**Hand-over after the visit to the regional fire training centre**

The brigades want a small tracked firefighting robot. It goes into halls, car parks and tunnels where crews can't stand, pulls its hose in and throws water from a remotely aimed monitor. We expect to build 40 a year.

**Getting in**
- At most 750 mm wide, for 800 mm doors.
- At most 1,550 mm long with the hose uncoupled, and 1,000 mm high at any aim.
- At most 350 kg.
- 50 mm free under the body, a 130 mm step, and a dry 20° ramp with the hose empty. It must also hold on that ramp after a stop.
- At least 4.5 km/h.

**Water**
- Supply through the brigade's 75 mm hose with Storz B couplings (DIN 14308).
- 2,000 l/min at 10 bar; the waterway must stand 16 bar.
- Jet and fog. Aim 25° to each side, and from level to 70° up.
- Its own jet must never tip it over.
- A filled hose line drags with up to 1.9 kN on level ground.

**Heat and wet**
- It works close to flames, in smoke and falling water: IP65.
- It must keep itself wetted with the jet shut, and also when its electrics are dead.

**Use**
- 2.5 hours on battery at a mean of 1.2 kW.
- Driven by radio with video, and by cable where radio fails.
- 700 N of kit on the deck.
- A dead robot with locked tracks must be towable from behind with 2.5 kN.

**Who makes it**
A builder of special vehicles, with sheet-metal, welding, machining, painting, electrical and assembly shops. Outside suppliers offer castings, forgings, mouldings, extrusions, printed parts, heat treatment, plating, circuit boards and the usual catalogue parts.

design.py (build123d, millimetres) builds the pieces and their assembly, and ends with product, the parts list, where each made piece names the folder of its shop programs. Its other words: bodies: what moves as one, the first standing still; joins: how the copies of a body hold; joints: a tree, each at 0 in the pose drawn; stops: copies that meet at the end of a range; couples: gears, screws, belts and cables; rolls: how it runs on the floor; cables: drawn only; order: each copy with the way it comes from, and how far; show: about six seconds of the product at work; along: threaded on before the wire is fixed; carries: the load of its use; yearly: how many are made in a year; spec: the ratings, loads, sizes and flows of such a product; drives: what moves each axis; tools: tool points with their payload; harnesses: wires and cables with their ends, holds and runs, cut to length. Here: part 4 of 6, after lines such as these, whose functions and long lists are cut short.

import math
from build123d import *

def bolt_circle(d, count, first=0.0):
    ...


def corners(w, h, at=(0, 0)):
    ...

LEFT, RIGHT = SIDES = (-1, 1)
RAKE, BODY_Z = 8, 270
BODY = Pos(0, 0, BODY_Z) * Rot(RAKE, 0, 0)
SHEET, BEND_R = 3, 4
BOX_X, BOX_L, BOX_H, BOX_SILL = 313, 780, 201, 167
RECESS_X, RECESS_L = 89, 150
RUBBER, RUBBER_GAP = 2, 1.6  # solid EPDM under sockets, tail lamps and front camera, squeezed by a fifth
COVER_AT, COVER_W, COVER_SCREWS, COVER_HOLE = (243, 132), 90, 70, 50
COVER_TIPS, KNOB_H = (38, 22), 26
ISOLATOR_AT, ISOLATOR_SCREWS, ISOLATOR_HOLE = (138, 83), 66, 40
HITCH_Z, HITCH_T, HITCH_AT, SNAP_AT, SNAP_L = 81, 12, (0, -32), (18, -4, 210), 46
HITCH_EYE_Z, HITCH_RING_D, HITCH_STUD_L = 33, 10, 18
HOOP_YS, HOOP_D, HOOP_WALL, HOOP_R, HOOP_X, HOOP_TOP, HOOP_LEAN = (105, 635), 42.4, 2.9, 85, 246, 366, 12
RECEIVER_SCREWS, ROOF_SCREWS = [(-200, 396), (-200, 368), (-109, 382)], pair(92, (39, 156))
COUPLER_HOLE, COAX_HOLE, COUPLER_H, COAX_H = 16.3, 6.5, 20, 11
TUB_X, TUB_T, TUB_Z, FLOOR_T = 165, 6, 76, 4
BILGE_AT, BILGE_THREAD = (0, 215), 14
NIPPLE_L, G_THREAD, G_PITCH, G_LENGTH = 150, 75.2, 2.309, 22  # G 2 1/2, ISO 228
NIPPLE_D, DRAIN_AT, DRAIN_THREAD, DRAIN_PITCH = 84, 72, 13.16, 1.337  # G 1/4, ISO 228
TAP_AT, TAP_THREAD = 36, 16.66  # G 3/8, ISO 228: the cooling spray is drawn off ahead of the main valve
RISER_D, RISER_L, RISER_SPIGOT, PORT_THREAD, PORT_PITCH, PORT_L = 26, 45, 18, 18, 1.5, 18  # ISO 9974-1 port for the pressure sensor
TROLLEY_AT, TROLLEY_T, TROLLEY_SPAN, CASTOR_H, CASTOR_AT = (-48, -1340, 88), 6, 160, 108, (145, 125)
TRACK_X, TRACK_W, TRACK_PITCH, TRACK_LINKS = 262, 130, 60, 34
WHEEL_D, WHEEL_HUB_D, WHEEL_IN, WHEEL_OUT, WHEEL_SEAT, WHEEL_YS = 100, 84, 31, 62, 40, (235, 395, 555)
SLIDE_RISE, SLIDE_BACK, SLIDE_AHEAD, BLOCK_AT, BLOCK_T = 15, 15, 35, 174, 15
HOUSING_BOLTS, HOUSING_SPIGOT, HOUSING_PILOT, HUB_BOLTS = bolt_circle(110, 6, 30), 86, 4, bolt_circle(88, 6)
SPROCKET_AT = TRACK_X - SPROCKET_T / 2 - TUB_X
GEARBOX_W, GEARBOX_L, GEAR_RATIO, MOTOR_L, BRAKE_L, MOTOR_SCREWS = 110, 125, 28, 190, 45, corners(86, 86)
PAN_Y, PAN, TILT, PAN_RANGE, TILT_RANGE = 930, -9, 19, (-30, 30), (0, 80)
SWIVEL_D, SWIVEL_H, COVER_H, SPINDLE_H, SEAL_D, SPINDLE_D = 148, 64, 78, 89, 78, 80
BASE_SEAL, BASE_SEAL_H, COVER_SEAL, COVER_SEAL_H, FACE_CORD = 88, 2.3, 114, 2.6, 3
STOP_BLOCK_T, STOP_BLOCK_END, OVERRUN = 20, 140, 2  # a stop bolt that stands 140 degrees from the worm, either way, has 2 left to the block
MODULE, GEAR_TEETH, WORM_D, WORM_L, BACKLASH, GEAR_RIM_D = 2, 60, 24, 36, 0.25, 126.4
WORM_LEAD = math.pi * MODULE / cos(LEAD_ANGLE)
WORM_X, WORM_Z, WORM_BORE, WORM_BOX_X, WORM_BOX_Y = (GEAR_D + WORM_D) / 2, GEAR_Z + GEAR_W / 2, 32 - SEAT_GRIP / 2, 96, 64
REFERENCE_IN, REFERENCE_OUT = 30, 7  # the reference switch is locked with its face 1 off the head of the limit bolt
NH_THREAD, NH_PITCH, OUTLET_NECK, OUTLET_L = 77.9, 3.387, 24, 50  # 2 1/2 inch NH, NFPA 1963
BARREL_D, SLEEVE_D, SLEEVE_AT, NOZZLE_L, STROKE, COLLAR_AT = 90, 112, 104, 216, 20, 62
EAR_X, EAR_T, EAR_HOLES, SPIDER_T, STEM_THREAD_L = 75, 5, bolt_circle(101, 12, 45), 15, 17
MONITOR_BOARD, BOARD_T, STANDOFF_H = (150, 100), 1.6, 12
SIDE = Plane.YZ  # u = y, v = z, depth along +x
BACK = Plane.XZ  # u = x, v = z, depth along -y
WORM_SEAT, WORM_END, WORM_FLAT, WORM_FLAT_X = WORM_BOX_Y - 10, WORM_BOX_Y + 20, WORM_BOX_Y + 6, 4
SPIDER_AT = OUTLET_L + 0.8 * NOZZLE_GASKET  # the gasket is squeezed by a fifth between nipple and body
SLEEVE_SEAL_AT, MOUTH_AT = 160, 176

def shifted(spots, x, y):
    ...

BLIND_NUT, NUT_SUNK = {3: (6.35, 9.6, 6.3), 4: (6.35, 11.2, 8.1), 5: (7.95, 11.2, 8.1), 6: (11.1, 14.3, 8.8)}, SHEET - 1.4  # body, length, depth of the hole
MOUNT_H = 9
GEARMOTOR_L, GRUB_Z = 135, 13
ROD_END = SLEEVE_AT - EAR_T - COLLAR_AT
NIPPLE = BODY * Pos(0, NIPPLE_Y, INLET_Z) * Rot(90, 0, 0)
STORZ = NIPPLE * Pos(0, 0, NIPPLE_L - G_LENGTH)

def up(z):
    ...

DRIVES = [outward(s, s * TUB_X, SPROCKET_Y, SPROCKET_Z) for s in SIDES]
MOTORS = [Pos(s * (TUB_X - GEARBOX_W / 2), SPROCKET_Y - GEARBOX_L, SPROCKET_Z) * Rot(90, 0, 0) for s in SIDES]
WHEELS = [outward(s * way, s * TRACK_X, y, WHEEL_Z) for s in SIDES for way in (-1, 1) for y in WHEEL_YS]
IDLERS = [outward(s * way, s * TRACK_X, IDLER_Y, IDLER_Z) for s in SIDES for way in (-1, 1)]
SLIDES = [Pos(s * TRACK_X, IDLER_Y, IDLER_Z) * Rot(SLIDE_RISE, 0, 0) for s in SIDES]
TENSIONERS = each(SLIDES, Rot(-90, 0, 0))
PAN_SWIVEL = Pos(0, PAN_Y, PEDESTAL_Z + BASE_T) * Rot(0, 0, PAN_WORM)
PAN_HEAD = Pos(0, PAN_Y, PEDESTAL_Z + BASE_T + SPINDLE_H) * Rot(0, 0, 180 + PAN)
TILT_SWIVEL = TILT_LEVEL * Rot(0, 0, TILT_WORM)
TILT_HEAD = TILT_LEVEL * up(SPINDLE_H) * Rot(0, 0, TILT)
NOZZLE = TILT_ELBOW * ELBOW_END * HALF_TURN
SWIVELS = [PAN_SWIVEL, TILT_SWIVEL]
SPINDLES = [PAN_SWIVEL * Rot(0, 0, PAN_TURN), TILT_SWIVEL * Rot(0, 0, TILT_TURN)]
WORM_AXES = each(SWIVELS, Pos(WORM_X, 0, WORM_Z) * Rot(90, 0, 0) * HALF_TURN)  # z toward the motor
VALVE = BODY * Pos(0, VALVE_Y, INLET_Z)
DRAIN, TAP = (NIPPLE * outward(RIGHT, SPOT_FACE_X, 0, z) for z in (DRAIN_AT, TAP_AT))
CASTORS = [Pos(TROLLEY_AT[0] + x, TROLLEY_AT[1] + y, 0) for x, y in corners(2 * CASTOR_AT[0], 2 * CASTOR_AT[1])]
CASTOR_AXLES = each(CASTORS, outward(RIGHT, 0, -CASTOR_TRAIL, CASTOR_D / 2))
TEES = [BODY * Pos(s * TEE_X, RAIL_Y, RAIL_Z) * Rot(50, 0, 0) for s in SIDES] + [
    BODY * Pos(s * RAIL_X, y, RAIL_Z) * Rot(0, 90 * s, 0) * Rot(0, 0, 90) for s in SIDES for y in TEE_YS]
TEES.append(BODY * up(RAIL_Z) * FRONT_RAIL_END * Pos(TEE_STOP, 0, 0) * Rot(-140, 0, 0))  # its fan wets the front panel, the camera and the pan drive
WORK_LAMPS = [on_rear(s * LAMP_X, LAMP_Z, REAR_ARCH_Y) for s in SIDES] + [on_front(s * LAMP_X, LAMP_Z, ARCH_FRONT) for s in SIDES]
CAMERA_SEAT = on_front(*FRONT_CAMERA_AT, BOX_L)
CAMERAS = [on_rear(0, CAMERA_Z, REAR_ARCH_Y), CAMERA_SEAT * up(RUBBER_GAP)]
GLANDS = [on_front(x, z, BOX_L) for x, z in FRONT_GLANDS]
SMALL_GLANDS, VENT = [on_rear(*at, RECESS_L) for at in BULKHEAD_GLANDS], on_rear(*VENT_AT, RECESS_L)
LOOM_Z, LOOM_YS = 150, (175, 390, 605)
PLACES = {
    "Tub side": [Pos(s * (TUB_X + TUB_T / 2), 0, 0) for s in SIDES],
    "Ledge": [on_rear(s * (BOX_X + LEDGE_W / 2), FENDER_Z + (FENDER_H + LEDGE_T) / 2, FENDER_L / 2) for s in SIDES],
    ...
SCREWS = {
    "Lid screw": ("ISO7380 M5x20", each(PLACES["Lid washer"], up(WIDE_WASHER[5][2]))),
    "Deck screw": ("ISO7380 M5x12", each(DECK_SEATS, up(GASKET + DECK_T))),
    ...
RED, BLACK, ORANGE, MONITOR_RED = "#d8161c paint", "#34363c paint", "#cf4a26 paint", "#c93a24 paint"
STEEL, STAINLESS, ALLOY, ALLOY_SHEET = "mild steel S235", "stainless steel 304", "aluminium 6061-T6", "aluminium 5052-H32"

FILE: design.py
MADE = [
    (STEEL, RED, "Tub side, Tub floor, Bulkhead, Pedestal, Pipe collar, Front panel, Left box, Right box, Left panel, Right panel, Ledge, Bumper, Bumper cap, Ballast, Outrigger, "
                 "Lid frame, Hoop boss, Battery rail, Plate boss, Loom bar, Skid lug, Crossbar, Crossbar end, Skid bar, Lid, Clamp foot, Track frame, Idler fork, Tension block, Nut keeper, Hitch block, Hitch top"),
    (STEEL, ORANGE, "Hoop, Hoop foot, Hoop lug"),
    (STEEL, "zinc steel", "Frame spacer, Wheel spacer, Axle washer, Hub washer, Stop block"),
    ("steel C45", "zinc steel", "Sprocket hub, Wheel axle, Idler axle"),
    ("alloy steel 42CrMo4", "blackened steel", "Drive shaft"),
    ("alloy steel 42CrMo4", BLACK, "Idler"),
    ("stainless steel 420", "stainless steel", "Worm"),
    ("wear steel 450 HB", BLACK, "Sprocket"),
    (STAINLESS, RED, "Pipe flange, Tapped flange, Main pipe, Riser, Inlet nipple, Spray line"),
    (STAINLESS, MONITOR_RED, "Base flange, Head flange, Cross pipe, Outlet nipple, Tie bridge"),
    (STAINLESS, ORANGE, "Feed pipe"),
    (STAINLESS, "stainless steel", "Skid strip, Rear rail, Side rail, Rail corner, Front rail, Hitch shim, Spindle, Worm cap, Sensor plate, Spider, Actuator plate, Sleeve plate"),
    (ALLOY, "#41464e anodised aluminium", "Road wheel, Bearing housing, Nozzle body, Sleeve, Baffle"),
    (ALLOY, "aluminium", "Swivel housing, Swivel cover, Trolley pipe"),
    ("aluminium 6063-T6", BLACK, "Side bar"),
    (ALLOY_SHEET, BLACK, "Rear arch, Front arch, Rear arch end, Front arch end"),
    (ALLOY_SHEET, "#70757d paint", "Tread plate"),
    (ALLOY_SHEET, "aluminium", "Control plate, Power plate, Drive plate, Fuse bridge, Trolley rib, Trolley hood, Trolley side"),
    ("rubber EPDM", "black rubber", "Fender, Nozzle gasket, Camera gasket, Socket gasket, Lamp gasket"),
    ("foam", "black rubber", "Lid gasket, Deck gasket"),
    ("rubber NR", "black rubber", "Tyre"),
    ("PA12", "#f2c21a paint", "Fog ring"),
    ("FR4", "green plastic", "Control board, Monitor board"),
]


def unit(name, finish, grams, material="steel", **more):
    return {"bought": name, "finish": finish, "material": material, "grams": grams, **more}


def threads(d, pitch, w0, w1, at=((0, 0),), on=Plane.XY, male=False):
    return [{"male": male, "d": d, "pitch": pitch, "from": list(on.from_local_coords((u, v, w0))), "to": list(on.from_local_coords((u, v, w1)))} for u, v in at]


def blind_nut(d, pitch, grams):
    return unit(f"self-clinching blind nut M{d}", "stainless steel", grams, STAINLESS, threads=threads(d, pitch, -NUT_SUNK, -NUT_SUNK - BLIND_NUT[d][2]))


GEARBOX = f"bevel-helical gearbox {GEAR_RATIO}:1, 340 Nm, hollow output 35"
MOTOR = "brushless motor 48 V 2 kW 3000 rpm, 6.4 Nm, 13 Nm peak"
BRAKE = "spring-applied brake 24 V 15 W, 12 Nm"
GEARMOTOR = "DC motor with planetary gearhead 24 V 80 W with 24 V push-pull encoder, 2.4 Nm at 240 rpm, 3.2 Nm peak, IP67"
LINEAR = "linear screw actuator 24 V 12 W with potentiometer, 400 N, stroke 20, IP67"
BUTTERFLY = "wafer butterfly valve DN80 PN16 with EPDM liner and quarter-turn actuator 24 V 20 W, 40 Nm"
COUPLING = "Storz B coupling pair, G 2 1/2 to a 75 hose tail with ferrule"
SNAP = "snap link 5 x 50 with a 4 mm end link"
CASTOR = "bolt-hole castor 80, nylon wheel with polyurethane tyre"
LOAD_RING, COCK = "swivel load ring M12, 1 t in any direction", "drain ball cock G 1/4"
SWIVEL_BEARING = "stainless ball bearing 6916-2RS"
WORK_LAMP, TAIL_LAMP, CAMERA = "LED work lamp 24 V 12 W, IP67", "LED marker lamp 24 V 3 W, IP67", "network camera 1080p 24 V 3 W with four infrared LEDs, IP67"
STOP, MAIN_SWITCH = "emergency stop switch 22 mm, two NC contacts 24 V 3 A", "battery isolator switch 48 V 300 A with panel gasket, IP67"
TETHER = "flanged hybrid tether socket for Ethernet and two stop loops, with cap, IP67"

PIECES = {name: {"folder": name.lower().replace(" ", "_"), "material": material, "finish": finish} for material, finish, names in MADE for name in names.split(", ")}
PIECES["Outlet nipple"]["threads"] = threads(NH_THREAD, NH_PITCH, 29, OUTLET_L, male=True)
PIECES["Nozzle body"]["threads"] = threads(NH_THREAD, NH_PITCH, 26, SPIDER_AT - 6)
PIECES["Baffle"]["threads"] = threads(12, 1.75, SPIDER_AT + SPIDER_T - 3, SPIDER_AT + SPIDER_T - STEM_THREAD_L, male=True)
PIECES["Riser"]["threads"] = threads(PORT_THREAD, PORT_PITCH, RISER_L, RISER_L - PORT_L)
PIECES["Spider"]["threads"] = threads(12, 1.75, SPIDER_T, 0)
PIECES["Tub floor"]["threads"] = threads(BILGE_THREAD, 1.5, TUB_Z, TUB_Z + FLOOR_T, [BILGE_AT])
PIECES |= {name: {"bought": size, "finish": "stainless steel"} for name, (size, places) in SCREWS.items()}
PIECES["Camera screw"]["finish"] = "blackened steel"
PIECES |= {
    "Tension nut": {"bought": "ISO7040 M16"},
    "Camera nut": blind_nut(3, 0.5, 2),
    **dict.fromkeys(("Work lamp nut", "Tail lamp nut", "Roof nut", "Bridge nut"), blind_nut(4, 0.7, 2)),
    **dict.fromkeys(("Lid nut", "Deck nut", "Socket nut"), blind_nut(5, 0.8, 3)),
    **dict.fromkeys(("Fender nut", "Hitch nut", "Side nut"), blind_nut(6, 1, 8)),

    "Lid spacer": unit("spacer 5.3 x 10 x 4", "stainless steel", 1.8, STAINLESS),
    "Deck spacer": unit("spacer 5.3 x 8 x 2", "stainless steel", 0.4, STAINLESS),
    "Fender spacer": unit("spacer 6.2 x 8 x 10", "stainless steel", 1.6, STAINLESS),
    **dict.fromkeys(("Fender washer", "Lanyard washer"), {"bought": "ISO7089 M6"}),
    "Tail washer": {"bought": "ISO7089 M8"},
    **dict.fromkeys(("Lid washer", "Plate washer"), unit("washer DIN 7349 5.3 x 15 x 2", "stainless steel", 2.4, STAINLESS)),
    **dict.fromkeys(("Battery washer", "Side washer"), unit("washer DIN 7349 6.4 x 17 x 3", "stainless steel", 4.6, STAINLESS)),
    "Frame washer": unit("heavy washer DIN 7349 13 x 30 x 6", "stainless steel", 27, STAINLESS),
    "Whip nut": {"bought": "ISO4035 M10"},
    "Tension rod": {"bought": "ROD M16x100"},
    "Standoff": {"bought": f"STANDOFF M3x{STANDOFF_H}"},
    "Swivel seal": {"bought": "ORING 72x3.5"},
    "Sleeve seal": {"bought": "ORING 84x3.5"},
    "Base seal": {"bought": f"ORING {BASE_SEAL}x{FACE_CORD}"},
    "Cover seal": {"bought": f"ORING {COVER_SEAL}x{FACE_CORD}"},
    "Guide ring": unit("split PTFE piston guide ring 90 x 6 x 1.5", "white plastic", 5, "PTFE", flexible=True),
    "Grease nipple": unit("grease nipple DIN 71412 A M6", "stainless steel", 3, STAINLESS, threads=threads(6, 1, 0, -5.5, male=True)),
    "Wheel bearing inner": {"bought": "BEARING 6204"},
    "Wheel bearing outer": {"bought": "BEARING 6204"},
    "Worm bearing inner": {"bought": "BEARING 6201"},
    "Worm bearing outer": {"bought": "BEARING 6201"},
    "Shaft bearing inner": unit("ball bearing 6207-2RS", "steel", 110),
    "Shaft bearing outer": unit("ball bearing 6207-2RS", "steel", 180),
    **dict.fromkeys(("Lower bearing inner", "Upper bearing inner"), unit(SWIVEL_BEARING, "stainless steel", 150, "stainless steel 440C")),
    **dict.fromkeys(("Lower bearing outer", "Upper bearing outer"), unit(SWIVEL_BEARING, "stainless steel", 230, "stainless steel 440C")),
    "Housing circlip": unit("circlip DIN 472 72x2.5", "blackened steel", 18, "spring steel", flexible=True),
    "Wheel circlip": unit("circlip DIN 472 47x1.75", "blackened steel", 6, "spring steel", flexible=True),
    "Spindle circlip": unit("stainless circlip DIN 471 80x2.5", "stainless steel", 26, "stainless steel 420", flexible=True),
    "Shaft seal": unit("cassette shaft seal 48x62x8", "black rubber", 20, "rubber NBR"),
    "Shaft key": unit("parallel key DIN 6885 A 10x8x45", "steel", 30),
    "Spindle key": unit("stainless parallel key DIN 6885 A 8x7x20", "stainless steel", 8, STAINLESS),
    "Worm wheel": unit(f"throated worm wheel DIN 3975, module {MODULE}, {GEAR_TEETH} teeth, for a single-start worm of {WORM_D}, CuSn12, finished bore {SPINDLE_D} with keyway",
                       "bronze", 1100, "phosphor bronze"),
    "Idler shim": unit("shim washer DIN 988 20x28x1", "steel", 2),
    "Track": unit(f"rubber track belt {TRACK_W} x {TRACK_PITCH} x {TRACK_LINKS}, flame-retardant, steel cords and cores", "#3a3b3a rubber", 10000, "rubber"),
    "Gearbox case": unit(GEARBOX, "#8d949b paint", 6500, "aluminium", threads=threads(10, 1.5, 0, -20, HOUSING_BOLTS)
                         + threads(8, 1.25, GEARBOX_L, GEARBOX_L - 18, shifted(MOTOR_SCREWS, 0, -GEARBOX_W / 2), BACK)),
    "Gearbox output": unit(GEARBOX, "steel", 1800),
    "Gearbox input": unit(GEARBOX, "steel", 500),
    "Motor stator": unit(MOTOR, "black paint", 6000, "aluminium", threads=threads(6, 1, MOTOR_L, MOTOR_L - 14, bolt_circle(86, 3))),
    "Motor rotor": unit(MOTOR, "steel", 3000),
    "Brake magnet": unit(BRAKE, "zinc steel", 1600, threads=threads(4, 0.7, BRAKE_L, BRAKE_L - 10, bolt_circle(64, 2, 90))),
    "Brake disc": unit(BRAKE, "blackened steel", 150),
    "Encoder": unit("hollow-shaft encoder 5 V, 1024 lines with Hall tracks", "black plastic", 150, "aluminium"),
    "Gearmotor case": unit(GEARMOTOR, "black paint", 700),
    "Gearmotor output": unit(GEARMOTOR, "steel", 55),
    "Handwheel": unit("star knob 44 with D-bore 10", "black paint", 45, "aluminium", threads=threads(4, 0.7, 9, WORM_FLAT_X, [(0, GRUB_Z)], SIDE)),
    "Actuator case": unit(LINEAR, "black paint", 330, "aluminium", threads=threads(4, 0.7, 0, -10, [(0, -13), (0, 13)])),
    "Actuator rod": unit(LINEAR, "stainless steel", 40, threads=threads(6, 1, ROD_END, ROD_END - 14)),
    "Reference switch": unit("inductive proximity sensor M12x1 24 V PNP, range 4 mm, IP67", "nickel", 25, "brass", threads=threads(12, 1, 0, -REFERENCE_IN, male=True)),
    "Elbow": unit("butt-weld elbow 90 degrees, 76.1 x 2.9, short radius", MONITOR_RED, 530, STAINLESS),
    "Return bend": unit("butt-weld return bend 180 degrees, 76.1 x 2.9, short radius", MONITOR_RED, 1060, STAINLESS),
    "Valve body": unit(BUTTERFLY, "#9c1230 paint", 4600, "aluminium"),
    "Valve disc": unit(BUTTERFLY, "stainless steel", 500, STAINLESS),
    "Storz inlet": unit(COUPLING, "#d2d4d2 paint", 1500, "aluminium", threads=threads(G_THREAD, G_PITCH, 0, G_LENGTH)),
    "Storz hose half": unit(COUPLING, "#d2d4d2 paint", 1300, "aluminium"),
    "Hose joint": unit("hose tail 75 with ferrule and swivel nut G 2 1/2", "aluminium", 1100, "aluminium", threads=threads(G_THREAD, G_PITCH, 0, G_LENGTH)),
    "Supply coupling": unit("fixed Storz B coupling, G 2 1/2", "aluminium", 650, "aluminium", threads=threads(G_THREAD, G_PITCH, 0, G_LENGTH)),
    "Leader hose": unit("leader hose 75 x 5, 16 bar, with steel helix", "#3f4246 rubber", 2200, "rubber EPDM"),
    "Castor fork": unit(CASTOR, "stainless steel", 190),
    "Castor head": unit(CASTOR, "stainless steel", 110, threads=threads(10, 1.5, CASTOR_H, 94)),
    "Castor wheel": unit(CASTOR, "white plastic", 70, "PA6"),
    "Castor tyre": unit(CASTOR, "#e0242c plastic", 50, "TPU"),
    "Drain cock": unit(COCK, "brass", 165, "brass", threads=threads(DRAIN_THREAD, DRAIN_PITCH, 0, -8, male=True)),
    "Drain handle": unit(COCK, "#e0303c paint", 15, "aluminium"),
    "Hitch swivel": unit(LOAD_RING, "zinc steel", 240, threads=threads(12, 1.75, 0, -HITCH_STUD_L, male=True)),
    "Hitch ring": unit(LOAD_RING, "#ff6a2a paint", 110),
    "Feed union": unit("straight cutting-ring union 18L", "stainless steel", 160, STAINLESS),
    "Spray valve": unit("coaxial solenoid valve DN12 PN40, normally open, 24 V 18 W, cutting-ring ends 18L, IP67", "black plastic", 1100, STAINLESS),
    "Tap hose": unit("braided stainless hose DN12 in a black sleeve, 40 bar, sealed stud G 3/8 to standpipe 18", "black rubber", 130, STAINLESS, threads=threads(TAP_THREAD, DRAIN_PITCH, 0, -8, male=True)),
    "Pressure sensor": unit("pressure transmitter 0 to 16 bar, 24 V, 4 to 20 mA, M18x1.5 with captive seal, IP67", "stainless steel", 110, STAINLESS,
                            threads=threads(PORT_THREAD, PORT_PITCH, 0, -12, male=True)),
    "Spray tee": unit("press tee 18 with flat-fan nozzle", "brass", 90, "brass"),
    "End nozzle": unit("full-cone nozzle, 90 degrees, with press spigot 18", "brass", 35, "brass"),
    "Spray hose": unit("formed pressure hose DN13 with press ends, 16 bar", "black rubber", 90, "rubber EPDM"),
    "Rail clamp": unit("two-part tube clamp 18", "black plastic", 25, "PA6"),
    "Snap link": unit(SNAP, "stainless steel", 18, STAINLESS),
    "Shackle": unit(SNAP, "stainless steel", 8, STAINLESS),
    "Link loop": unit("wire-rope loop 2 mm", "stainless steel", 3, STAINLESS),
    "Work lamp": unit(WORK_LAMP, "black paint", 110, "aluminium"),
    "Work lens": unit(WORK_LAMP, "#dfe3e0 plastic", 15, "PC"),
    "Tail lamp": unit(TAIL_LAMP, "dark grey paint", 25, "aluminium"),
    "Tail lens": unit(TAIL_LAMP, "white plastic", 4, "PC"),
    "Camera": unit(CAMERA, "black plastic", 110, "aluminium"),
    "Camera LED": unit(CAMERA, "white plastic", 0.1, "PC"),
    "Puck antenna": unit("puck antenna 2.4 GHz, stud M20, IP68", "#40464c plastic", 380, "ASA", threads=threads(20, 1.5, 0, -12, male=True)),
    "Whip antenna": unit("whip antenna 433 MHz, stud M10", "black plastic", 45, "TPE", threads=threads(10, 1.5, 0, -12, male=True)),
    "Reflector": unit("self-adhesive reflector 100 x 32", "yellow plastic", 15, "acrylic"),
    "Receiver": unit("radio control receiver 24 V 3 W with CAN, two stop relays and SMA aerial socket, IP67", "dark grey plastic", 200, "PA6", threads=threads(4, 0.7, 0, -12, RECEIVER_SCREWS, BACK)),
    "Start button": unit("push switch 22 mm, 24 V, IP67", "stainless steel", 40, threads=threads(22, 1, 0, -16, male=True)),
    "Lamp switch": unit("latching push switch 22 mm with rubber cap, 24 V, IP67", "black plastic", 30, "PA6", threads=threads(22, 1, 0, -16, male=True)),
    "Key switch": unit("key switch 22 mm, three positions (off, radio, tether), 24 V, IP67", "black plastic", 50, "PA6", threads=threads(22, 1, 0, -16, male=True)),
    "Stop collar": unit(STOP, "#f0c419 plastic", 50, "PA6", threads=threads(22, 1, 0, -16, male=True)),
    "Stop mushroom": unit(STOP, "#b3141c plastic", 12, "PA6"),
    "Switch nut": unit("panel nut M22x1", "nickel", 8, "brass", threads=threads(22, 1, 0, 5)),
    "Isolator": unit(MAIN_SWITCH, "#a0121c plastic", 330, "PA6", threads=threads(5, 0.8, -SHEET, -13, corners(ISOLATOR_SCREWS, ISOLATOR_SCREWS)) + threads(4, 0.7, 18, 7)),
    "Isolator knob": unit(MAIN_SWITCH, "#e0303c plastic", 25, "PA6"),
    "Tether socket": unit(TETHER, "black plastic", 130, "PA6"),
    "Tether cap": unit(TETHER, "#2c2f36 plastic", 70, "PA6", threads=threads(4, 0.7, COVER_TIPS[0], COVER_TIPS[0] - 10)),
    "Charge socket": unit("flanged charging socket 58 V 15 A with ribbed cover, IP67", "#24262c plastic", 180, "PA6", threads=threads(4, 0.7, COVER_TIPS[1], COVER_TIPS[1] - 10)),
    "Gland": unit("brass cable gland M20x1.5 with silicone multi-hole insert, IP68", "nickel", 40, "brass", threads=threads(20, 1.5, 0, -9, male=True)),
    "Blanking plug": unit("blanking plug M20x1.5 with seal, IP68", "black plastic", 5, "PA6", threads=threads(20, 1.5, 0, -9, male=True)),
    "Bilge plug": unit("screw plug DIN 908 M14x1.5 with captive seal", "stainless steel", 19, STAINLESS, threads=threads(BILGE_THREAD, 1.5, 0, -12, male=True)),
    "Lid coupler": unit("M12 bulkhead coupler, 8 pins, A-coded, M16x1.5, IP67", "nickel", 45, "brass", threads=threads(16, 1.5, 0, -12, male=True)),
    "Network coupler": unit("M12 bulkhead coupler, X-coded, M16x1.5, IP67", "nickel", 45, "brass", threads=threads(16, 1.5, 0, -12, male=True)),
    "Coupler nut": unit("lock nut M16x1.5", "nickel", 4, "brass", threads=threads(16, 1.5, 0, 4)),
    "Coax coupler": unit("SMA bulkhead coupler, IP67", "brass", 5, "brass", threads=threads(6.35, 0.706, 0, -COAX_H, male=True)),
    "Coax nut": unit("SMA lock nut 1/4-36", "brass", 0.5, "brass", threads=threads(6.35, 0.706, 0, 2)),
    "Small gland": unit("cable gland M12x1.5, IP68", "black plastic", 5, "PA6", threads=threads(12, 1.5, 0, -9, male=True)),
    "Vent": unit("membrane vent plug M12x1.5, IP68", "black plastic", 3, "PA6", threads=threads(12, 1.5, 0, -9, male=True)),
    "Breather": unit("breather drain M12x1.5 with sintered filter and seal, IP66", "stainless steel", 18, STAINLESS, threads=threads(12, 1.5, 0, -11, male=True)),
    "Breather nut": unit("castellated lock nut M12x1.5", "stainless steel", 6, STAINLESS, threads=threads(12, 1.5, 0, 7)),
    "Small gland nut": unit("lock nut M12x1.5", "nickel", 3, "brass", threads=threads(12, 1.5, 0, 5)),
    "Gland nut": unit("lock nut M20x1.5", "nickel", 6, "brass", threads=threads(20, 1.5, 0, 5)),
    "Tie mount": unit("bonded cable tie mount 24 x 18", "black plastic", 2, "PA6"),
    "Battery": unit("lithium iron phosphate battery pack 48 V 66 Ah with BMS protection, thermistor, SB175 socket and XT60 charging port", "#27496d paint", 33000, "aluminium"),
    "Motor controller": unit("brushless motor controller 48 V 50 A, 100 A peak, CAN, safe torque off", "#b9bec4 paint", 1300, "aluminium"),
    "Contactor": unit("sealed contactor 200 A with precharge, coil 24 V 4 W", "black plastic", 400, "PBT-GF30"),
    "Fuse block": unit("fuse holder 58 V with main fuse 125 A", "black plastic", 180, "PBT-GF30"),
    "Minus post": unit("insulated terminal post M8, 250 A", "black plastic", 50, "PBT-GF30"),
    "Auxiliary fuse": unit("blade fuse holder 58 V with fuse 10 A", "black plastic", 20, "PBT-GF30"),
    "Charge fuse": unit("blade fuse holder 58 V with fuse 20 A", "black plastic", 20, "PBT-GF30"),
    "Charge diode": unit("blocking diode module 100 V 30 A with insulated base", "black plastic", 35, "PBT-GF30"),
    "Converter": unit("DC/DC converter 48 V to 24 V 360 W, short-circuit proof", "aluminium", 600, "aluminium"),
    "Router": unit("video radio router 24 V 15 W with a serial port and three network ports that feed 24 V", "#4a5560 paint", 450, "aluminium"),
}


# Copies by name


def count(piece):
    return len(SCREWS[piece][1]) if piece in SCREWS else len(PLACES.get(piece, [None]))


def every(pieces):
    return [f"{piece}-{k + 1}" for piece in pieces.split(", ") for k in range(count(piece))]


def half(pieces, k):
    """The copies of the left side or the pan swivel (k = 1), or of the right side or the tilt swivel (k = 2)."""
    return [copy for piece in pieces.split(", ") for copy in every(piece)[(k - 1) * count(piece) // 2:k * count(piece) // 2]]


def nth(pieces, *numbers):
    return [f"{piece}-{k}" for piece in pieces.split(", ") for k in numbers]


def point(frame, x=0, y=0, z=0):
    return list((frame * Pos(x, y, z)).position)


def way(frame, x=0, y=0, z=1):
    return list(((frame * Pos(x, y, z)).position - frame.position).normalized())


def joined(kind, these, those):
    """Each of these with its share of those."""
    return [[a, those[k * len(those) // len(these)], kind] for k, a in enumerate(these)]


def join(kind, these, those):
    return joined(kind, every(these), every(those))


def hinge(name, on, frame, **more):
    return {"name": name, "type": "hinge", "on": on, "moves": name, "at": point(frame), "axis": way(frame), **more}


# Bodies, joints and drives

TRACK_SIDES, AXES = ((1, "left"), (2, "right")), ((1, "pan"), (2, "tilt"))
ROLLING = [-1, 0, 0]  # a positive turn drives forward
SWIVEL_FIXED = ("Base flange, Swivel housing, Swivel cover, Lower bearing outer, Upper bearing outer, Worm bearing outer, Worm cap, Gearmotor case, "
                "Sensor plate, Reference switch, Swivel screw, Worm screw, Sensor screw, Base seal, Cover seal, Stop block, Stop block screw, Grease nipple")
SWIVEL_TURNING = "Spindle, Spindle key, Spindle circlip, Worm wheel, Lower bearing inner, Upper bearing inner, Limit bolt, Stop bolt, Head flange, Head screw"

BODIES = {
    "hull": ["Tub floor-1"],  # with the leader hose and its trolley, which in use swing behind it
    "pan": half(SWIVEL_TURNING, 1) + half(SWIVEL_FIXED, 2) + half("Swivel seal", 1) + ["Elbow-2", "Cross pipe-1", "Return bend-1"] + every("Tie bridge"),
    "tilt": half(SWIVEL_TURNING, 2) + half("Swivel seal", 2) + ["Elbow-3"] + every("Nozzle screw")[:6]
    + every("Outlet nipple, Nozzle body, Nozzle gasket, Spider, Baffle, Sleeve seal, Guide ring, Nozzle lock, Actuator plate, Actuator case"),
    "sleeve": every("Sleeve, Fog ring, Sleeve plate, Actuator rod, Rod screw") + every("Nozzle screw")[6:],
    "valve": ["Valve disc-1"],
}
JOINTS = [
    hinge("pan", "hull", PAN_SWIVEL, range=[a - PAN for a in PAN_RANGE]),
    hinge("tilt", "pan", TILT_SWIVEL, range=[a - TILT for a in TILT_RANGE]),
    hinge("sleeve", "tilt", NOZZLE * up(SLEEVE_SEAL_AT), type="slide", range=[-STROKE, 0]),
    hinge("valve", "hull", VALVE, range=[0, 90]),
]
STOPS = [{"joint": "sleeve", "at": at, "between": ["Actuator rod-1", "Actuator case-1"]} for at in (-STROKE, 0)]
COUPLES = []
DRIVEN = [
    {"joint": "sleeve", "by": ["Actuator case-1", "Actuator rod-1"], "rated": 400, "peak": 500, "speed": 5},
    {"joint": "valve", "by": ["Valve body-1", "Valve disc-1"], "rated": 40, "peak": 50, "speed": 10},
]
for (k, axis), carrier, speed in zip(AXES, ("hull", "pan"), (24, 10)):
    STOPS += [{"joint": axis, "at": at + s * OVERRUN, "between": [bolt, f"Stop block-{k}"]} for at, s, bolt in zip(JOINTS[k - 1]["range"], SIDES, half("Stop bolt", k))]
    BODIES[f"{axis} worm"] = half("Worm, Worm bearing inner, Handwheel, Grub screw, Gearmotor output", k)
    JOINTS.append(hinge(f"{axis} worm", carrier, WORM_AXES[k - 1]))
    COUPLES.append({"follows": f"{axis} worm", "drive": axis, "ratio": GEAR_TEETH, "between": nth("Worm, Worm wheel", k)})
    # The self-locking worm passes on 0.43 of the work; the bridge's current limit of 4.4 A sets the peak.
    DRIVEN.append({"joint": axis, "by": nth("Gearmotor case, Gearmotor output", k), "rated": 60, "peak": 80, "speed": speed})
for k, side in TRACK_SIDES:
    idler = (11 + 2 * k, 12 + 2 * k)
    BODIES[f"{side} sprocket"] = half("Drive shaft, Shaft bearing inner, Shaft key, Sprocket hub, Sprocket, Sprocket screw, Hub washer, Hub bolt, Gearbox output", k)
    BODIES[f"{side} rotor"] = half("Motor rotor, Gearbox input, Brake disc", k)
    BODIES[f"{side} idler slide"] = half("Idler axle, Idler fork, Idler shim, Tension rod", k) + nth("Wheel bearing inner, Axle washer, Axle bolt", *idler)
    BODIES[f"{side} idler"] = nth("Idler", k) + nth("Wheel bearing outer", *idler)
    JOINTS += [
        hinge(f"{side} sprocket", "hull", DRIVES[k - 1] * up(SPROCKET_AT), axis=ROLLING),
        hinge(f"{side} rotor", "hull", MOTORS[k - 1]),
        hinge(f"{side} idler slide", "hull", TENSIONERS[k - 1], type="slide", range=[-SLIDE_BACK, SLIDE_AHEAD]),
        hinge(f"{side} idler", f"{side} idler slide", SLIDES[k - 1], axis=ROLLING),
    ]
    STOPS += [{"joint": f"{side} idler slide", "at": at, "between": [f"Idler axle-{k}", f"Track frame-{2 * k}"]} for at in (-SLIDE_BACK, SLIDE_AHEAD)]
    COUPLES += [
        {"follows": f"{side} rotor", "drive": f"{side} sprocket", "ratio": GEAR_RATIO * SIDES[k - 1], "between": nth("Gearbox input, Gearbox output", k), "unit": True},
        {"follows": f"{side} idler", "drive": f"{side} sprocket", "between": nth("Idler, Sprocket", k), "belt": f"Track-{k}"},
    ]
    tension, slide = f"{side} tension nut", f"{side} idler slide"
    BODIES[tension] = nth("Tension nut", k)
    JOINTS.append(hinge(tension, "hull", PLACES["Tension block"][k - 1], range=[-180 * SLIDE_AHEAD, 180 * SLIDE_BACK]))
    COUPLES.append({"follows": slide, "drive": tension, "ratio": -2 / 360, "between": nth("Tension rod, Tension nut", k)})
    for n in range(6 * k - 5, 6 * k + 1):
        BODIES[f"road wheel {n}"] = nth("Road wheel, Tyre, Wheel bearing outer, Wheel circlip", n)
        JOINTS.append(hinge(f"road wheel {n}", "hull", WHEELS[n - 1] * up(WHEEL_SEAT), axis=ROLLING))
        COUPLES.append({"follows": f"road wheel {n}", "drive": f"{side} sprocket", "between": [f"Tyre-{n}", f"Sprocket-{k}"], "belt": f"Track-{k}"})
    # The gearbox passes on 0.94 of the work; both belts pull 2.5 kN at the rated torque.
    DRIVEN.append({"joint": f"{side} sprocket", "by": nth("Motor stator, Motor rotor", k), "rated": 168, "peak": 336, "speed": 640, "brake": True})
for k, axle in enumerate(CASTOR_AXLES, 1):
    BODIES[f"castor {k}"] = nth("Castor wheel, Castor tyre", k)
    BODIES[f"castor swivel {k}"] = nth("Castor fork", k)
    JOINTS += [hinge(f"castor swivel {k}", "hull", CASTORS[k - 1] * up(CASTOR_H)), hinge(f"castor {k}", f"castor swivel {k}", axle, axis=ROLLING)]
FLOOR_WHEELS = [[f"{side} sprocket", f"Sprocket-{k}"] for k, side in TRACK_SIDES] + [[f"castor {k}", tyre] for k, tyre in enumerate(every("Castor tyre"), 1)]

JOINS = [
    *join("weld", "Tub side, Bulkhead, Pedestal, Bumper", "Tub floor"),
    *join("weld", "Outrigger", "Tub side"),
    *join("weld", "Skid lug", "Tub side"),
    *join("weld", "Tub side", "Pedestal"),
    *join("weld", "Tub side", "Bulkhead"),
    *join("weld", "Left box, Right box", "Tub side"),
    *join("weld", "Left panel, Right panel", "Left box, Right box"),
    *join("weld", "Left panel, Right panel", "Bulkhead"),
    *join("weld", "Left box, Right box, Tub side", "Front panel"),
    *join("weld", "Ledge", "Left box, Right box"),
    *join("weld", "Battery rail", "Left box, Right box"),
    *[[boss, "Left box-1" if at.position.X < 0 else "Right box-1", "weld"] for boss, at in zip(every("Plate boss"), PLACES["Plate boss"])],
    *joined("weld", every("Loom bar"), 3 * ["Left box-1"] + 3 * ["Right box-1"] + 2 * ["Front panel-1"] + ["Bulkhead-1"]),
    *join("weld", "Bumper cap, Ballast", "Bumper"),
    *join("weld", "Clamp foot", "Lid"),
    *join("weld", "Left box, Right box, Left panel, Right panel, Bulkhead, Front panel, Hoop boss", "Lid frame"),
    *join("press", "Lid nut", "Lid frame"),
    *[row for nut in ("Fender nut", "Side nut") for row in join("press", nut, "Left box, Right box")],
    *join("press", "Camera nut", "Front panel"),
    *join("press", "Roof nut", "Rear arch"),
    *join("press", "Bridge nut", "Fuse bridge"),
    *[row for nut in ("Hitch nut", "Socket nut", "Tail lamp nut") for row in join("press", nut, "Left panel, Right panel")],
    *join("press", "Deck nut", "Lid"),
    *join("press", "Work lamp nut", "Rear arch, Front arch"),
    # The stainless pipework is TIG welded, to the hull with 309L filler.
    *joined("weld", ["Tapped flange-1", "Bulkhead-1", "Riser-1", "Elbow-1"], ["Main pipe-1"]),
    *joined("weld", ["Elbow-1", "Pedestal-1"], ["Base flange-1"]),
    *join("weld", "Pedestal, Riser, Spray line", "Pipe collar"),
    *join("weld", "Bulkhead", "Spray line"),
    *joined("weld", ["Pipe flange-1"], ["Inlet nipple-1"]),
    *join("weld", "Hitch top", "Hitch block"),
    *join("weld", "Trolley rib", "Trolley pipe"),
    *join("weld", "Trolley rib", "Trolley hood"),
    *join("linked", "Shackle", "Snap link"),
    *join("linked", "Snap link, Rear rail", "Link loop"),
    *join("weld", "Crossbar end", "Crossbar"),
    *join("weld", "Hoop foot", "Hoop"),
    *join("weld", "Hoop lug", "Hoop"),
    *join("weld", "Rear arch end, Side bar", "Rear arch"),
    *join("weld", "Front arch end, Side bar", "Front arch"),
    *join("glue", "Reflector", "Front arch end"),
    *join("crimp", "Storz hose half, Hose joint", "Leader hose"),
    *joined("crimp", nth("Spray tee", 1, 2, 1, 3, 2, 6, 3, 4, 4, 5, 6, 7, 7, 8), every("Rear rail, Rail corner, Side rail")),
    *joined("crimp", nth("Spray tee", 5, 8, 9, 9), every("Spray hose, Front rail, Front rail, End nozzle")),
    *join("crimp", "Spray hose", "Feed pipe"),
    # The nuts of union and spray valve set a cutting ring on each pipe and can be undone
    *join("crimp", "Feed union, Feed union, Spray valve, Spray valve", "Feed pipe, Spray line, Spray line, Tap hose"),
    *joined("clamp", every("Rail clamp"), every("Rear rail, Rear rail, Side rail")),
    *join("press", "Shaft bearing inner", "Drive shaft"),
    *join("press", "Shaft bearing outer", "Bearing housing"),
    *join("press", "Shaft seal", "Bearing housing"),
    *join("snap", "Housing circlip", "Bearing housing"),
    *joined("press", every("Wheel bearing outer"), every("Road wheel") + nth("Idler", 1, 1, 2, 2)),
    *join("snap", "Wheel circlip", "Road wheel"),
    *join("glue", "Tyre", "Road wheel"),
    *join("weld", "Tension rod", "Idler fork"),
    *join("press", "Lower bearing inner", "Spindle"),
    *join("press", "Upper bearing inner", "Spindle"),
    *join("press", "Lower bearing outer", "Swivel housing"),
    *join("press", "Upper bearing outer", "Swivel cover"),
    *join("snap", "Spindle circlip", "Spindle"),
    *join("press", "Worm bearing inner", "Worm"),
    *join("press", "Worm bearing outer", "Swivel housing"),
    *joined("weld", ["Head flange-1", "Cross pipe-1", "Cross pipe-1", "Base flange-2", "Head flange-2", "Outlet nipple-1"], ["Elbow-2", "Return bend-1", "Elbow-3"]),
    *join("glue", "Fog ring", "Sleeve"),
    *join("glue", "Tie mount", "Tub side, Tub side"),
    *joined("weld", every("Tie bridge"), ["Head flange-1"]),
    *join("snap", "Guide ring", "Nozzle body"),
    *join("press", "Isolator knob", "Isolator"),
    *join("press", "Standoff", "Control plate, Drive plate"),
]


# Order of assembly

WORLD = Pos()


def put(copies, frame=WORLD, x=0, y=0, z=0, travel=60):
    """A step whose copies come from that side of a frame."""
    return {"put": every(copies) if isinstance(copies, str) else copies, "from": way(frame, x, y, z), "travel": travel}


def lifted(copies, *shifts):
    """Copies that are lowered into the open hull and then moved the last bit, against those shifts."""
    return {"put": copies, "path": [point(Rot(RAKE, 0, 0), *move) for move in (*shifts, (0, 0, 400))]}


def first(*copies):
    return {"put": list(copies)}


def aside(name, steps, *args, **words):
    """A group that is built on the bench and then put in."""
    return [{"group": name, "steps": steps}, {"put": [f"@{name}"], **words} if "path" in words else put([f"@{name}"], *args, **words)]


def axial(copies, z=1, travel=40):
    """Copies that each come along their own axis, in one step for each direction."""
    steps = {}
    for copy in every(copies) if isinstance(copies, str) else copies:
        piece, k = copy.rsplit("-", 1)
        size, places = SCREWS.get(piece, (None, PLACES.get(piece)))
        step = put([], places[int(k) - 1], z=z, travel=int(size.split("x")[1]) + 2 if size else travel)
        steps.setdefault((piece, *(round(v, 3) for v in step["from"])), step)["put"].append(copy)
    return list(steps.values())


def nutted(sheet, nuts):
    """A sheet with its blind nuts pressed in from behind."""
    return [first(sheet), *axial(nuts, -1, 4)]


def drive_steps(k, side):
    drive, motor = DRIVES[k - 1], MOTORS[k - 1]
    return [
        {"put": nth("Gearbox case, Gearbox output, Gearbox input", k), "path": [[0, -130, 0], [0, 0, 600]]},
        *aside(f"{side} shaft", [
            first(f"Drive shaft-{k}"),
            put(nth("Shaft bearing inner, Shaft bearing outer", 2 * k - 1), drive, z=-1, travel=140),
            put(nth("Shaft bearing inner, Shaft bearing outer", 2 * k), drive, z=1, travel=100),
            *axial(half("Bearing housing, Shaft seal", k), travel=140), *axial(half("Housing circlip", k), -1, 120),
            put(half("Shaft key", k), drive, x=1),
        ], drive, z=1, travel=140),
        *axial(half("Housing screw, Sprocket hub, Sprocket, Sprocket screw, Hub washer, Hub bolt", k), travel=80),
        # The motor comes last, so that the gearbox turns freely while the keyed shaft goes in.
        *aside(f"{side} motor", [
            first(*nth("Motor stator, Motor rotor", k)),
            put(nth("Brake magnet, Brake disc", k), motor, z=1, travel=80), *axial(half("Brake screw", k)),
            *axial(half("Encoder, Encoder screw", k)),
        ], path=[[0, -50, 0], [0, 0, 600]]), {"put": half("Motor screw", k), "path": [[0, -300, 0], [0, 0, 600]]},
    ]


def track_steps(k, side):
    out, slide, ends = DRIVES[k - 1], TENSIONERS[k - 1], (11 + 2 * k, 12 + 2 * k)
    wheels = range(6 * k - 5, 6 * k + 1)
    idler = [first(f"Idler-{k}"), *[put(nth("Wheel bearing inner, Wheel bearing outer", n), IDLERS[n - 13], z=1) for n in ends], *axial(half("Idler shim", k))]
    fork = [first(f"Idler fork-{k}"), *[put(nth(piece, k), slide, z=1, travel=120) for piece in ("Tension rod", "Nut keeper", "Tension nut", "Tension block")],
            *aside(f"{side} idler", idler, slide, z=-1, travel=140), put(nth("Idler axle", k), out, z=1)]
    frame = [first(f"Track frame-{2 * k - 1}"), put(half("Wheel axle, Frame spacer", k), out, z=1), *aside(f"{side} fork", fork, out, z=1, travel=100),
             put([f"Track frame-{2 * k}"], out, z=1), *axial(half("Wheel spacer", k))]
    for n in wheels:
        wheel = [first(f"Road wheel-{n}"), *axial(nth("Tyre", n)), put(nth("Wheel bearing inner, Wheel bearing outer", n), WHEELS[n - 1], z=1), *axial(nth("Wheel circlip", n))]
        frame += aside(f"road wheel {n}", wheel, WHEELS[n - 1], z=1)
    frame += axial(nth("Axle washer, Axle bolt", *wheels, *ends))
    # The endless belt is levered over the drawn-in idler
    return [*aside(f"{side} track frame", frame, out, z=1, travel=150), *axial(half("Frame washer, Frame bolt", k)), {"put": [f"Track-{k}"], "in_place": "wound"}]


def swivel_steps(k, axis):
    at, worm = SPINDLES[k - 1], WORM_AXES[k - 1]
    return [put(nth("Base seal", k), at, z=1), *aside(f"{axis} swivel", [
        first(f"Spindle-{k}"), *axial(half("Limit bolt", k)),
        *aside(f"{axis} cover", [first(f"Swivel cover-{k}"), put(nth("Upper bearing inner, Upper bearing outer", k), at, z=-1), put(nth("Cover seal", k), at, z=1)], at, z=-1, travel=80),
        put(nth("Spindle key", k), at, x=1), *axial(half("Worm wheel, Spindle circlip", k), -1, 60),
        put(nth("Lower bearing inner, Lower bearing outer", k), at, z=-1), put(nth("Swivel seal", 2 * k - 1), at, z=-1),
        put(nth("Swivel housing", k), at, z=-1, travel=80),
        {**put(nth("Worm", k), worm, z=1, travel=160), "lead": WORM_LEAD, "at": point(worm)},
        *[put(nth("Worm bearing inner, Worm bearing outer", n), worm, z=z) for n, z in ((2 * k - 1, 1), (2 * k, -1))],
        put(nth("Gearmotor case, Gearmotor output", k), worm, z=1), *axial(half("Worm cap, Worm screw, Handwheel, Grub screw", k)),
        put(nth("Sensor plate", k), SWIVELS[k - 1], x=1), *axial(half("Sensor screw, Reference switch, Grease nipple", k)),
    ], at, z=1), *axial(half("Swivel screw, Stop block, Stop block screw, Stop bolt", k))]


# The waterway is welded all round and pressure-tested on the bench. Bosses and rails are tacked on a template once the shell is welded.
# The welded hull goes on the mill for the outriggers and the base flange, and is then coated.
HULL_STEPS = [
    first("Tub floor-1"), put(["Tub side-1"], x=-1), put(["Tub side-2"], x=1), *axial("Outrigger"), put("Skid lug", z=1),
    *aside("waterway", [first("Main pipe-1"), put("Riser", z=1), put(["Elbow-1"], y=1), put(["Base flange-1"], z=1),
                        put("Bulkhead", y=-1, travel=150), put("Spray line", BODY, y=1, travel=30), put("Tapped flange", BODY, y=-1)], z=1, travel=400),
    put("Pedestal", z=1), put("Pipe collar", z=1),
    *[step for k, box in enumerate(every("Left box, Right box"), 1) for step in aside(f"box {k}", nutted(box, half("Fender nut, Side nut", k)), BODY, z=1)],
    *axial(every("Loom bar")[:6]),
    *[step for k, panel in enumerate(every("Left panel, Right panel"), 1)
      for step in aside(f"panel {k}", nutted(panel, half("Hitch nut, Socket nut, Tail lamp nut", k)), BODY, y=-1, travel=200)],
    *aside("front panel", nutted("Front panel-1", "Camera nut"), BODY, z=1, travel=320), *axial(every("Loom bar")[6:]),
    *aside("lid frame", [*nutted("Lid frame-1", "Lid nut"), *axial("Hoop boss", -1)], BODY, z=1),
    put("Plate boss, Battery rail", BODY, z=1, travel=220),
    put("Ledge", BODY, z=1), put("Bumper", y=1), put("Ballast", x=1, travel=700), *axial("Bumper cap"),
]
INLET_STEPS = [
    put("Bilge plug", z=-1), *axial("Breather", travel=12), *[lifted([nut], (0, 0, 12), (20 * s, 40, 0)) for nut, s in zip(every("Breather nut"), SIDES)],
    put("Vent, Spray valve", BODY, y=-1, travel=200), put("Valve body, Valve disc", BODY, y=-1, travel=200),
    *aside("inlet", [first("Pipe flange-1"), put("Inlet nipple", NIPPLE, z=1), put("Tap hose", TAP, z=1)], BODY, y=-1, travel=150),
    *axial("Flange bolt"), put("Small gland", BODY, y=-1, travel=200), put("Small gland nut", BODY, y=1, travel=200),
    *aside("hitch", [first("Hitch block-1"), put("Hitch top", BODY, z=1)], BODY, y=-1, travel=280), put("Hitch shim", BODY, y=-1, travel=200),
    *[lifted(half("Hitch screw", k), (-16 * s, 0, 0)) for k, s in enumerate(SIDES, 1)],
    put("Drain cock, Drain handle", x=1, travel=20), put("Storz inlet, Storz hose half", STORZ, z=1),
    put("Skid bar", z=-1), put("Skid strip", z=-1), *axial("Skid bolt"),
    *aside("crossbar", [first("Crossbar-1"), *axial("Crossbar end")], path=[[0, 0, -35], [0, -50, 0], [0, 0, -90]]),
    *axial("Crossbar bolt, Tail washer, Tail bolt, Lanyard washer, Lanyard screw"),
]
MONITOR_STEPS = [
    *swivel_steps(1, "pan"),
    *aside("gooseneck", [first("Head flange-1"), put(["Elbow-2"], z=1), put("Cross pipe", PAN_HEAD, x=1), put("Return bend", PAN_HEAD, x=1),
                         put(["Base flange-2"], TILT_SWIVEL, z=1), *axial("Tie bridge"), put(["Swivel seal-2"], z=-1)], z=1),
    *axial(half("Head screw", 1)), *swivel_steps(2, "tilt"),
    *aside("outlet", [first("Head flange-2"), put(["Elbow-3"], TILT_HEAD, z=1), put("Outlet nipple", NOZZLE, z=1), put(["Swivel seal-4"], TILT_HEAD, z=-1)], TILT_HEAD, z=1),
    *axial(half("Head screw", 2)),
    # The bare barrel is screwed on and locked; the actuator, which would not swing past the swivel, follows.
    {"group": "barrel", "steps": [first("Nozzle body-1"), put("Spider", NOZZLE, z=-1), put("Baffle", NOZZLE, z=1, travel=160), put("Nozzle gasket", NOZZLE, z=-1)]},
    {**put(["@barrel"], NOZZLE, z=1, travel=30), "lead": NH_PITCH, "at": point(NOZZLE)}, *axial("Nozzle lock"),
    *aside("actuator", [first("Actuator plate-1"), put("Actuator case, Actuator rod", NOZZLE, z=-1), *axial(nth("Nozzle screw", 5, 6))], NOZZLE, z=1, travel=240),
    *axial(every("Nozzle screw")[:4]), *[put([ring], NOZZLE, z=1, travel=90) for ring in ("Guide ring-1", "Sleeve seal-1", "Guide ring-2")],
    *aside("sleeve", [first("Sleeve-1"), put("Fog ring", NOZZLE, z=1), put("Sleeve plate", NOZZLE, z=-1), *axial(every("Nozzle screw")[6:])], NOZZLE, z=1, travel=80),
    *axial("Rod screw"),
]
ELECTRIC_STEPS = [
    lifted(["Isolator-1"], (0, 56, 0), (22, 0, 0)), put("Isolator knob", BODY, y=-1), *axial("Panel screw, Knob screw, Socket gasket, Lamp gasket"),
    put("Tether socket, Charge socket", BODY, y=-1), *axial("Socket screw"), put("Tether cap", BODY, y=-1), *axial("Cover screw"),
    put("Start button, Lamp switch, Key switch", BODY, y=-1), put("Stop collar, Stop mushroom", BODY, y=-1), *axial("Switch nut", travel=45),
    *[put(nth("Tail lamp, Tail lens", k), BODY, y=-1) for k in (1, 2)], *axial(every("Lamp screw")[8:]),
    put("Pressure sensor", z=1), *axial("Tie mount, Gland"), *axial(nth("Gland nut", 1, 2), travel=100),
    {"group": "control plate", "steps": [first("Control plate-1"), *axial(half("Standoff", 1), -1), put("Control board, Router", BODY, z=1),
                                         *axial(half("Board screw", 1) + every("Unit screw")[:4])]},
    lifted(["@control plate"], (0, 0, 10), (30, 0, 0)),
    {"group": "power plate", "steps": [
        first("Power plate-1"), put("Charge diode, Converter, Contactor", BODY, z=1), *axial(every("Unit screw")[4:12]),
        *aside("fuse bridge", nutted("Fuse bridge-1", "Bridge nut"), BODY, z=1), put("Fuse block, Minus post, Auxiliary fuse, Charge fuse", BODY, z=1), *axial("Bridge screw")]},
    lifted(["@power plate"], (0, 0, 10), (-30, 0, 0)),
    *aside("drive plate", [first("Drive plate-1"), *axial(half("Standoff", 2), -1), put("Monitor board, Motor controller", BODY, z=1),
                           *axial(half("Board screw", 2) + every("Unit screw")[12:])], BODY, z=1, travel=220),
    *axial("Plate washer, Plate screw"), put("Camera gasket", CAMERA_SEAT, z=1), put(half("Camera, Camera LED", 2), CAMERA_SEAT, z=1), *axial("Front camera screw"),
]
RAIL_STEPS = [first("Rear rail-1")]
for k, s in enumerate(SIDES):
    RAIL_STEPS += [put(nth(piece, k + 1), x=s) for piece in ("Rail clamp", "Spray tee", "Rail corner")] + [put(nth("Spray tee", 3 + 3 * k), BODY, y=1)]
    for n in (1, 2):
        RAIL_STEPS += [put([copy], BODY, y=1, travel=200) for copy in (f"Side rail-{2 * k + n}", f"Rail clamp-{2 + 2 * k + n}", f"Spray tee-{3 + 3 * k + n}")]
RAIL_STEPS += [put("Front rail, Spray hose", BODY, y=1), put(["Spray tee-9"], TEES[-1], x=1), put("End nozzle", TEES[-1], x=1)]
ARCH_STEPS = [
    *nutted("Rear arch-1", half("Work lamp nut", 1) + every("Roof nut")), put("Side bar", BODY, y=1), *aside("front arch", nutted("Front arch-1", half("Work lamp nut", 2)), BODY, y=1),
    *[put(nth("Rear arch end, Front arch end", k + 1), x=s) for k, s in enumerate(SIDES)],
    *axial("Puck antenna, Reflector, Roof screw"), put("Whip antenna", BODY, z=1), put(["Whip nut-1", *nth("Gland nut", 5, 6)], BODY, z=-1),
    put("Receiver", BODY, z=-1, travel=130), *axial("Receiver screw"),
    *[put(nth("Work lamp, Work lens", k + 1), at, z=1) for k, at in enumerate(WORK_LAMPS)], *axial(every("Lamp screw")[:8]),
    put(half("Camera, Camera LED", 1), CAMERAS[0], z=1), *axial("Camera screw"),
]
DECK_STEPS = [
    put(["Fender-1"], x=-1), put(["Fender-2"], x=1), *axial("Fender spacer, Fender washer, Fender screw, Side washer, Side screw"),
    put("Lid gasket", BODY, z=1), *axial("Lid spacer"),
    *aside("lid", [*nutted("Lid-1", "Deck nut"), *axial("Clamp foot, Lid coupler, Network coupler, Coupler nut, Coax coupler, Coax nut, Blanking plug"), *axial(nth("Gland nut", 3, 4)),
                   *aside("spray rail", RAIL_STEPS, BODY, z=1), *axial("Clamp screw")], BODY, z=1),
    *axial("Lid washer, Lid screw", travel=10),
    put("Feed union", z=1), put("Feed pipe", z=1, travel=40),
    *[step for k in (1, 2) for step in aside(f"hoop {k}", [
        first(f"Hoop-{k}"), put(half("Hoop foot", k), BODY, z=-1), put(nth("Hoop lug", 2 * k - 1), x=-1), put(nth("Hoop lug", 2 * k), x=1)], BODY, z=1)],
    put("Hoop screw", BODY, z=1, travel=90), *aside("arches", ARCH_STEPS, BODY, z=1, travel=150), *axial("Arch screw"),
    put("Battery", BODY, z=1, travel=420), *axial("Battery washer, Battery screw"), put("Deck gasket", BODY, z=1), *axial("Deck spacer"), put("Tread plate", BODY, z=1), *axial("Deck screw"),
]
HOSE_STEPS = [
    put("Hitch swivel, Hitch ring", BODY, z=1, travel=30), put("Snap link, Shackle", BODY, y=-1), {"put": ["Link loop-1"], "in_place": "tied"},
    put("Leader hose", STORZ, z=1, travel=70), put("Hose joint", y=-1, travel=70),
    *aside("trolley", [first("Trolley pipe-1"), put(["Trolley rib-1"], y=-1), put(["Trolley rib-2"], y=1), put("Trolley hood", z=1), put(["Trolley side-1"], x=-1), put(["Trolley side-2"], x=1),
                       *axial("Trolley screw"), put("Supply coupling", y=-1),
                       *[put(nth("Castor head, Castor fork, Castor wheel, Castor tyre", k), z=-1) for k in (1, 2, 3, 4)], *axial("Castor bolt")], y=-1, travel=70),
]
ORDER = HULL_STEPS + INLET_STEPS + [step for side in TRACK_SIDES for step in drive_steps(*side) + track_steps(*side)] + MONITOR_STEPS + ELECTRIC_STEPS + DECK_STEPS + HOSE_STEPS


def lanyard(*points):
    return {"d": 2, "finish": "stainless steel", "through": [["hull", point(BODY, *at)] for at in points]}

# The eyes at their ends are left off
LANYARDS = [
    lanyard((-COVER_AT[0], -COVER_TIPS[0] - RUBBER_GAP, COVER_AT[1] - 4), (-236, -46, 110), (-240, -14, 40), (-234, -1, 12)),
    lanyard((COVER_AT[0], -COVER_TIPS[1] - RUBBER_GAP, COVER_AT[1] - 4), (256, -28, 108), (272, -12, 60), (270, -1, 8)),
    lanyard((18, -4, 141), (16, -16, 132), (HITCH_AT[0] + 10, HITCH_AT[1] + 3, HITCH_Z + HITCH_EYE_Z + 14)),
    {"d": 2, "finish": "stainless steel", "through": [["hull", point(PLACES["Lanyard washer"][0], 0, 6, 1)], ["hull", point(STORZ, -70, -20, -14)], ["hull", point(STORZ, -70, -14, 0)]]},
]



CAN = ["CANH", "CANL", "GND"]  # a twisted pair and the drain wire of its screen
SLEEVE_CORES = ["SLEEVE_M1", "SLEEVE_M2", "+3V3", "GND", "SLEEVE_POS"]
CONTROL_SOCKETS = {
    "supply": ("XT60-M", (-20, 99), ["GND", "+24V"]),
    "bridges": ("XT60-F", (20, 99), ["GND", "BRIDGES"]),
    "monitor": ("XH", (-26, 84), ["STANDBY", "GND", *CAN]),
    "drives": ("XH", (-24, 72), ["ENABLE", "GND", *CAN] * 2),
    "router": ("XH", (28, 72), ["RADIO", "GND", "TXD", "RXD"]),
    "brakes": ("XH", (-24, 50), ["ENABLE", "BRAKE"] * 2),
    "contactor": ("XH", (32, 54), ["ENABLE", "GND"]),
    "receiver": ("XH", (29, 28), ["RADIO", "GND", "CANH", "CANL", "BY_RADIO", "RADIO1", "BY_RADIO", "RADIO2"]),
    "front": ("XH", (29, 6), ["LIGHTS", "LAMP"] * 2),
    "rear": ("XH", (26, -66), ["LIGHTS", "LAMP"] * 2),
    "stop": ("XH", (-22, -70), ["LINK1", "STOP1", "LINK2", "STOP2"]),
    "panel": ("XH", (-20, -94), ["START", "GND", "LAMP_SW", "GND", "LOGIC", "BY_RADIO", "BY_TETHER"]),
    "tail": ("XH", (14, -94), ["LIGHTS", "LAMP"] * 2),
    "tether": ("XH", (-22, -82), ["BY_TETHER", "TETHER1", "BY_TETHER", "TETHER2"]),
    "spray": ("XH", (-28, 61), ["ENABLE", "DRY"]),
}
MONITOR_SOCKETS = {
    "supply": ("XT60-M", (-54, -38), CONTROL_SOCKETS["bridges"][2]),
    "standby": ("XH", (-62, -24), CONTROL_SOCKETS["monitor"][2]),
    "valve": ("XH", (-66, -10), ["VALVE_M1", "VALVE_M2"]),
    "tilt": ("VH", (-30, 36), ["TILT_M1", "TILT_M2"]),
    "tilt encoder": ("XH", (-15, 35), ["LOGIC", "GND", "TILT_A", "TILT_B", "GND"]),
    "tilt switch": ("XH", (-50, 36), ["LOGIC", "GND", "TILT_REF"]),
    "sleeve": ("XH", (6, 34), [*SLEEVE_CORES, "GND"]),  # the only six-way socket, so that no encoder's plug is swapped with it
    "pan": ("VH", (36, 36), ["PAN_M1", "PAN_M2"]),
    "pan encoder": ("XH", (50, 35), ["LOGIC", "GND", "PAN_A", "PAN_B", "GND"]),
    "pan switch": ("XH", (65, 34), ["LOGIC", "GND", "PAN_REF"]),
    "pressure": ("XH", (65, 22), ["LOGIC", "PRESSURE"]),
}

# 48 V: battery 66 Ah, SB175 plug, fuse 125 A, isolator, contactor, both motor controllers, and back over the minus post; 25 mm2, 90 A without end, 200 A for seconds.
# All lugs are torqued in the open hull; the battery is only plugged in. The three fuses are changed through the hatch, with the battery in place and unplugged.
# Each controller feeds its motor by three 10 mm2 phases and reads its encoder by a screened cable.
# Charging: socket, blocking diode, 20 A fuse, battery; the socket is dead until a charger feeds it.
# +24V: converter, 15 A, behind the isolator and a 10 A fuse; 14 A with every load on, by AWG12 and XT60. On the control board it is fused as
# RADIO (2 A: receiver, router, cameras), LIGHTS (3 A: six lamps) and STANDBY (2 A: the valve, and the monitor's processor, encoders, switches and pressure sensor).
# The key switch feeds the two stop channels either through the receiver's two stop contacts or through the tether's two loops. Each then passes a contact of
# the stop button to the coil of a force-guided relay. In series, the relays give ENABLE (3 A: contactor coil, both brakes, spray valve, the controllers' torque enable)
# and gate two soft-starting switches for BRIDGES (10 A: pan, tilt and sleeve, 7.3 A together). Every stage is read back and is tried alone before each start.
# So a stop cuts these drives, closes the brakes and opens the cooling spray, while the monitor keeps its position count and drives the main valve shut.
# Monitor board: one bridge each for pan, tilt, sleeve and valve; it reads two 24 V encoders by screened pairs, two reference switches, the sleeve's potentiometer and the pressure.
# From pressure, elevation and the control board's inclinometer the main valve is throttled, so that the weight holds 1.5 times the jet's moment:
# never over 10 bar, and 3 bar until the operator lifts the limit for slippery floors.
# The whip is the receiver's aerial, the pucks are the router's. All cables from the arches are plugged to couplers in the lid.
# On the monitor every cable runs in silicone-coated glass fire sleeve, held by stainless ties.

X, Y, Z, BACKWARD, LEFTWARD, DOWN = (1, 0, 0), (0, 1, 0), (0, 0, 1), (0, -1, 0), (-1, 0, 0), (0, 0, -1)
COLOURS = ["brown", "blue", "white", "black", "grey", "pink", "green", "yellow"]


def on_body(x, y, z):
    return point(BODY, x, y, z)


def end(copy, by, frame, at, out, **more):
    return {"on": copy, "by": by, "at": point(frame, *at), "out": way(frame, *out), **more}


def plug(copy, by, frame, at, out=Z, row=X, **more):
    return end(copy, by, frame, at, out, row=way(frame, *row), **more)


def lug(copy, frame, at, out):
    return end(copy, "ring M8", frame, at, out, row=way(frame))


def control(name):
    return {"board": "Control board-1", "ref": f"J{list(CONTROL_SOCKETS).index(name) + 1}", **COLOURED}


def monitor(name):
    return {"board": "Monitor board-1", "ref": f"J{list(MONITOR_SOCKETS).index(name) + 1}", **COLOURED}


def tie(copy, at, along, frame=BODY):
    return {"tie": copy, "at": point(frame, *at), "along": way(frame, *along)}


def wall_tie(side, y, inward=7, above=0):
    """A tie on the loom bar of a side wall."""
    bar = min(range(3), key=lambda k: abs(LOOM_YS[k] - y)) + 1 + 3 * (side == RIGHT)
    return tie(f"Loom bar-{bar}", (side * (BOX_X - SHEET - 21 - inward), y, LOOM_Z + above), Y)


def front_tie(x, inward=7, above=0):
    return tie(f"Loom bar-{7 + (x > 0)}", (x, BOX_L - SHEET - 21 - inward, LOOM_Z + above), X)


def bulkhead_tie(x, inward=6, above=0):
    return tie("Loom bar-9", (x, RECESS_L + SHEET + 21 + inward, 100 + above), X)


def hoop_tie(k, x, ahead=25, above=0):
    return tie(f"Hoop-{k}", (x, HOOP_YS[k - 1] + ahead, HOOP_TOP + above), X)


def mount_tie(k, bundle, piece="Tie mount"):
    return tie(f"{piece}-{k}", (0, 0, MOUNT_H + bundle / 2 + 0.5), X, PLACES[piece][k - 1])


def motor_tie(k, x, y):
    return tie(f"Gearmotor case-{k}", (x, y, WORM_BOX_Y + 70), Z, WORM_AXES[k - 1])


def breakout(at, along):
    return {"at": on_body(*at), "along": way(BODY, *along)}


def gland(k):  # its insert has a hole for each cable and is drawn as one bore
    return {"by": f"Gland-{k}", "at": point(GLANDS[k - 1], z=7), "along": way(GLANDS[k - 1])}


def small_gland(k):
    return {"by": f"Small gland-{k}", "at": point(SMALL_GLANDS[k - 1], z=4), "along": way(SMALL_GLANDS[k - 1])}


def wires(socket, to, pins, size, amps):
    """Single wires from those pins of a socket of the control board to pins 1, 2, ... of a unit."""
    return [[CONTROL_SOCKETS[socket][2][pin - 1], f"{socket}.{pin}", f"{to}.{k + 1}", f"{size} {COLOURS[k]}", amps] for k, pin in enumerate(pins)]
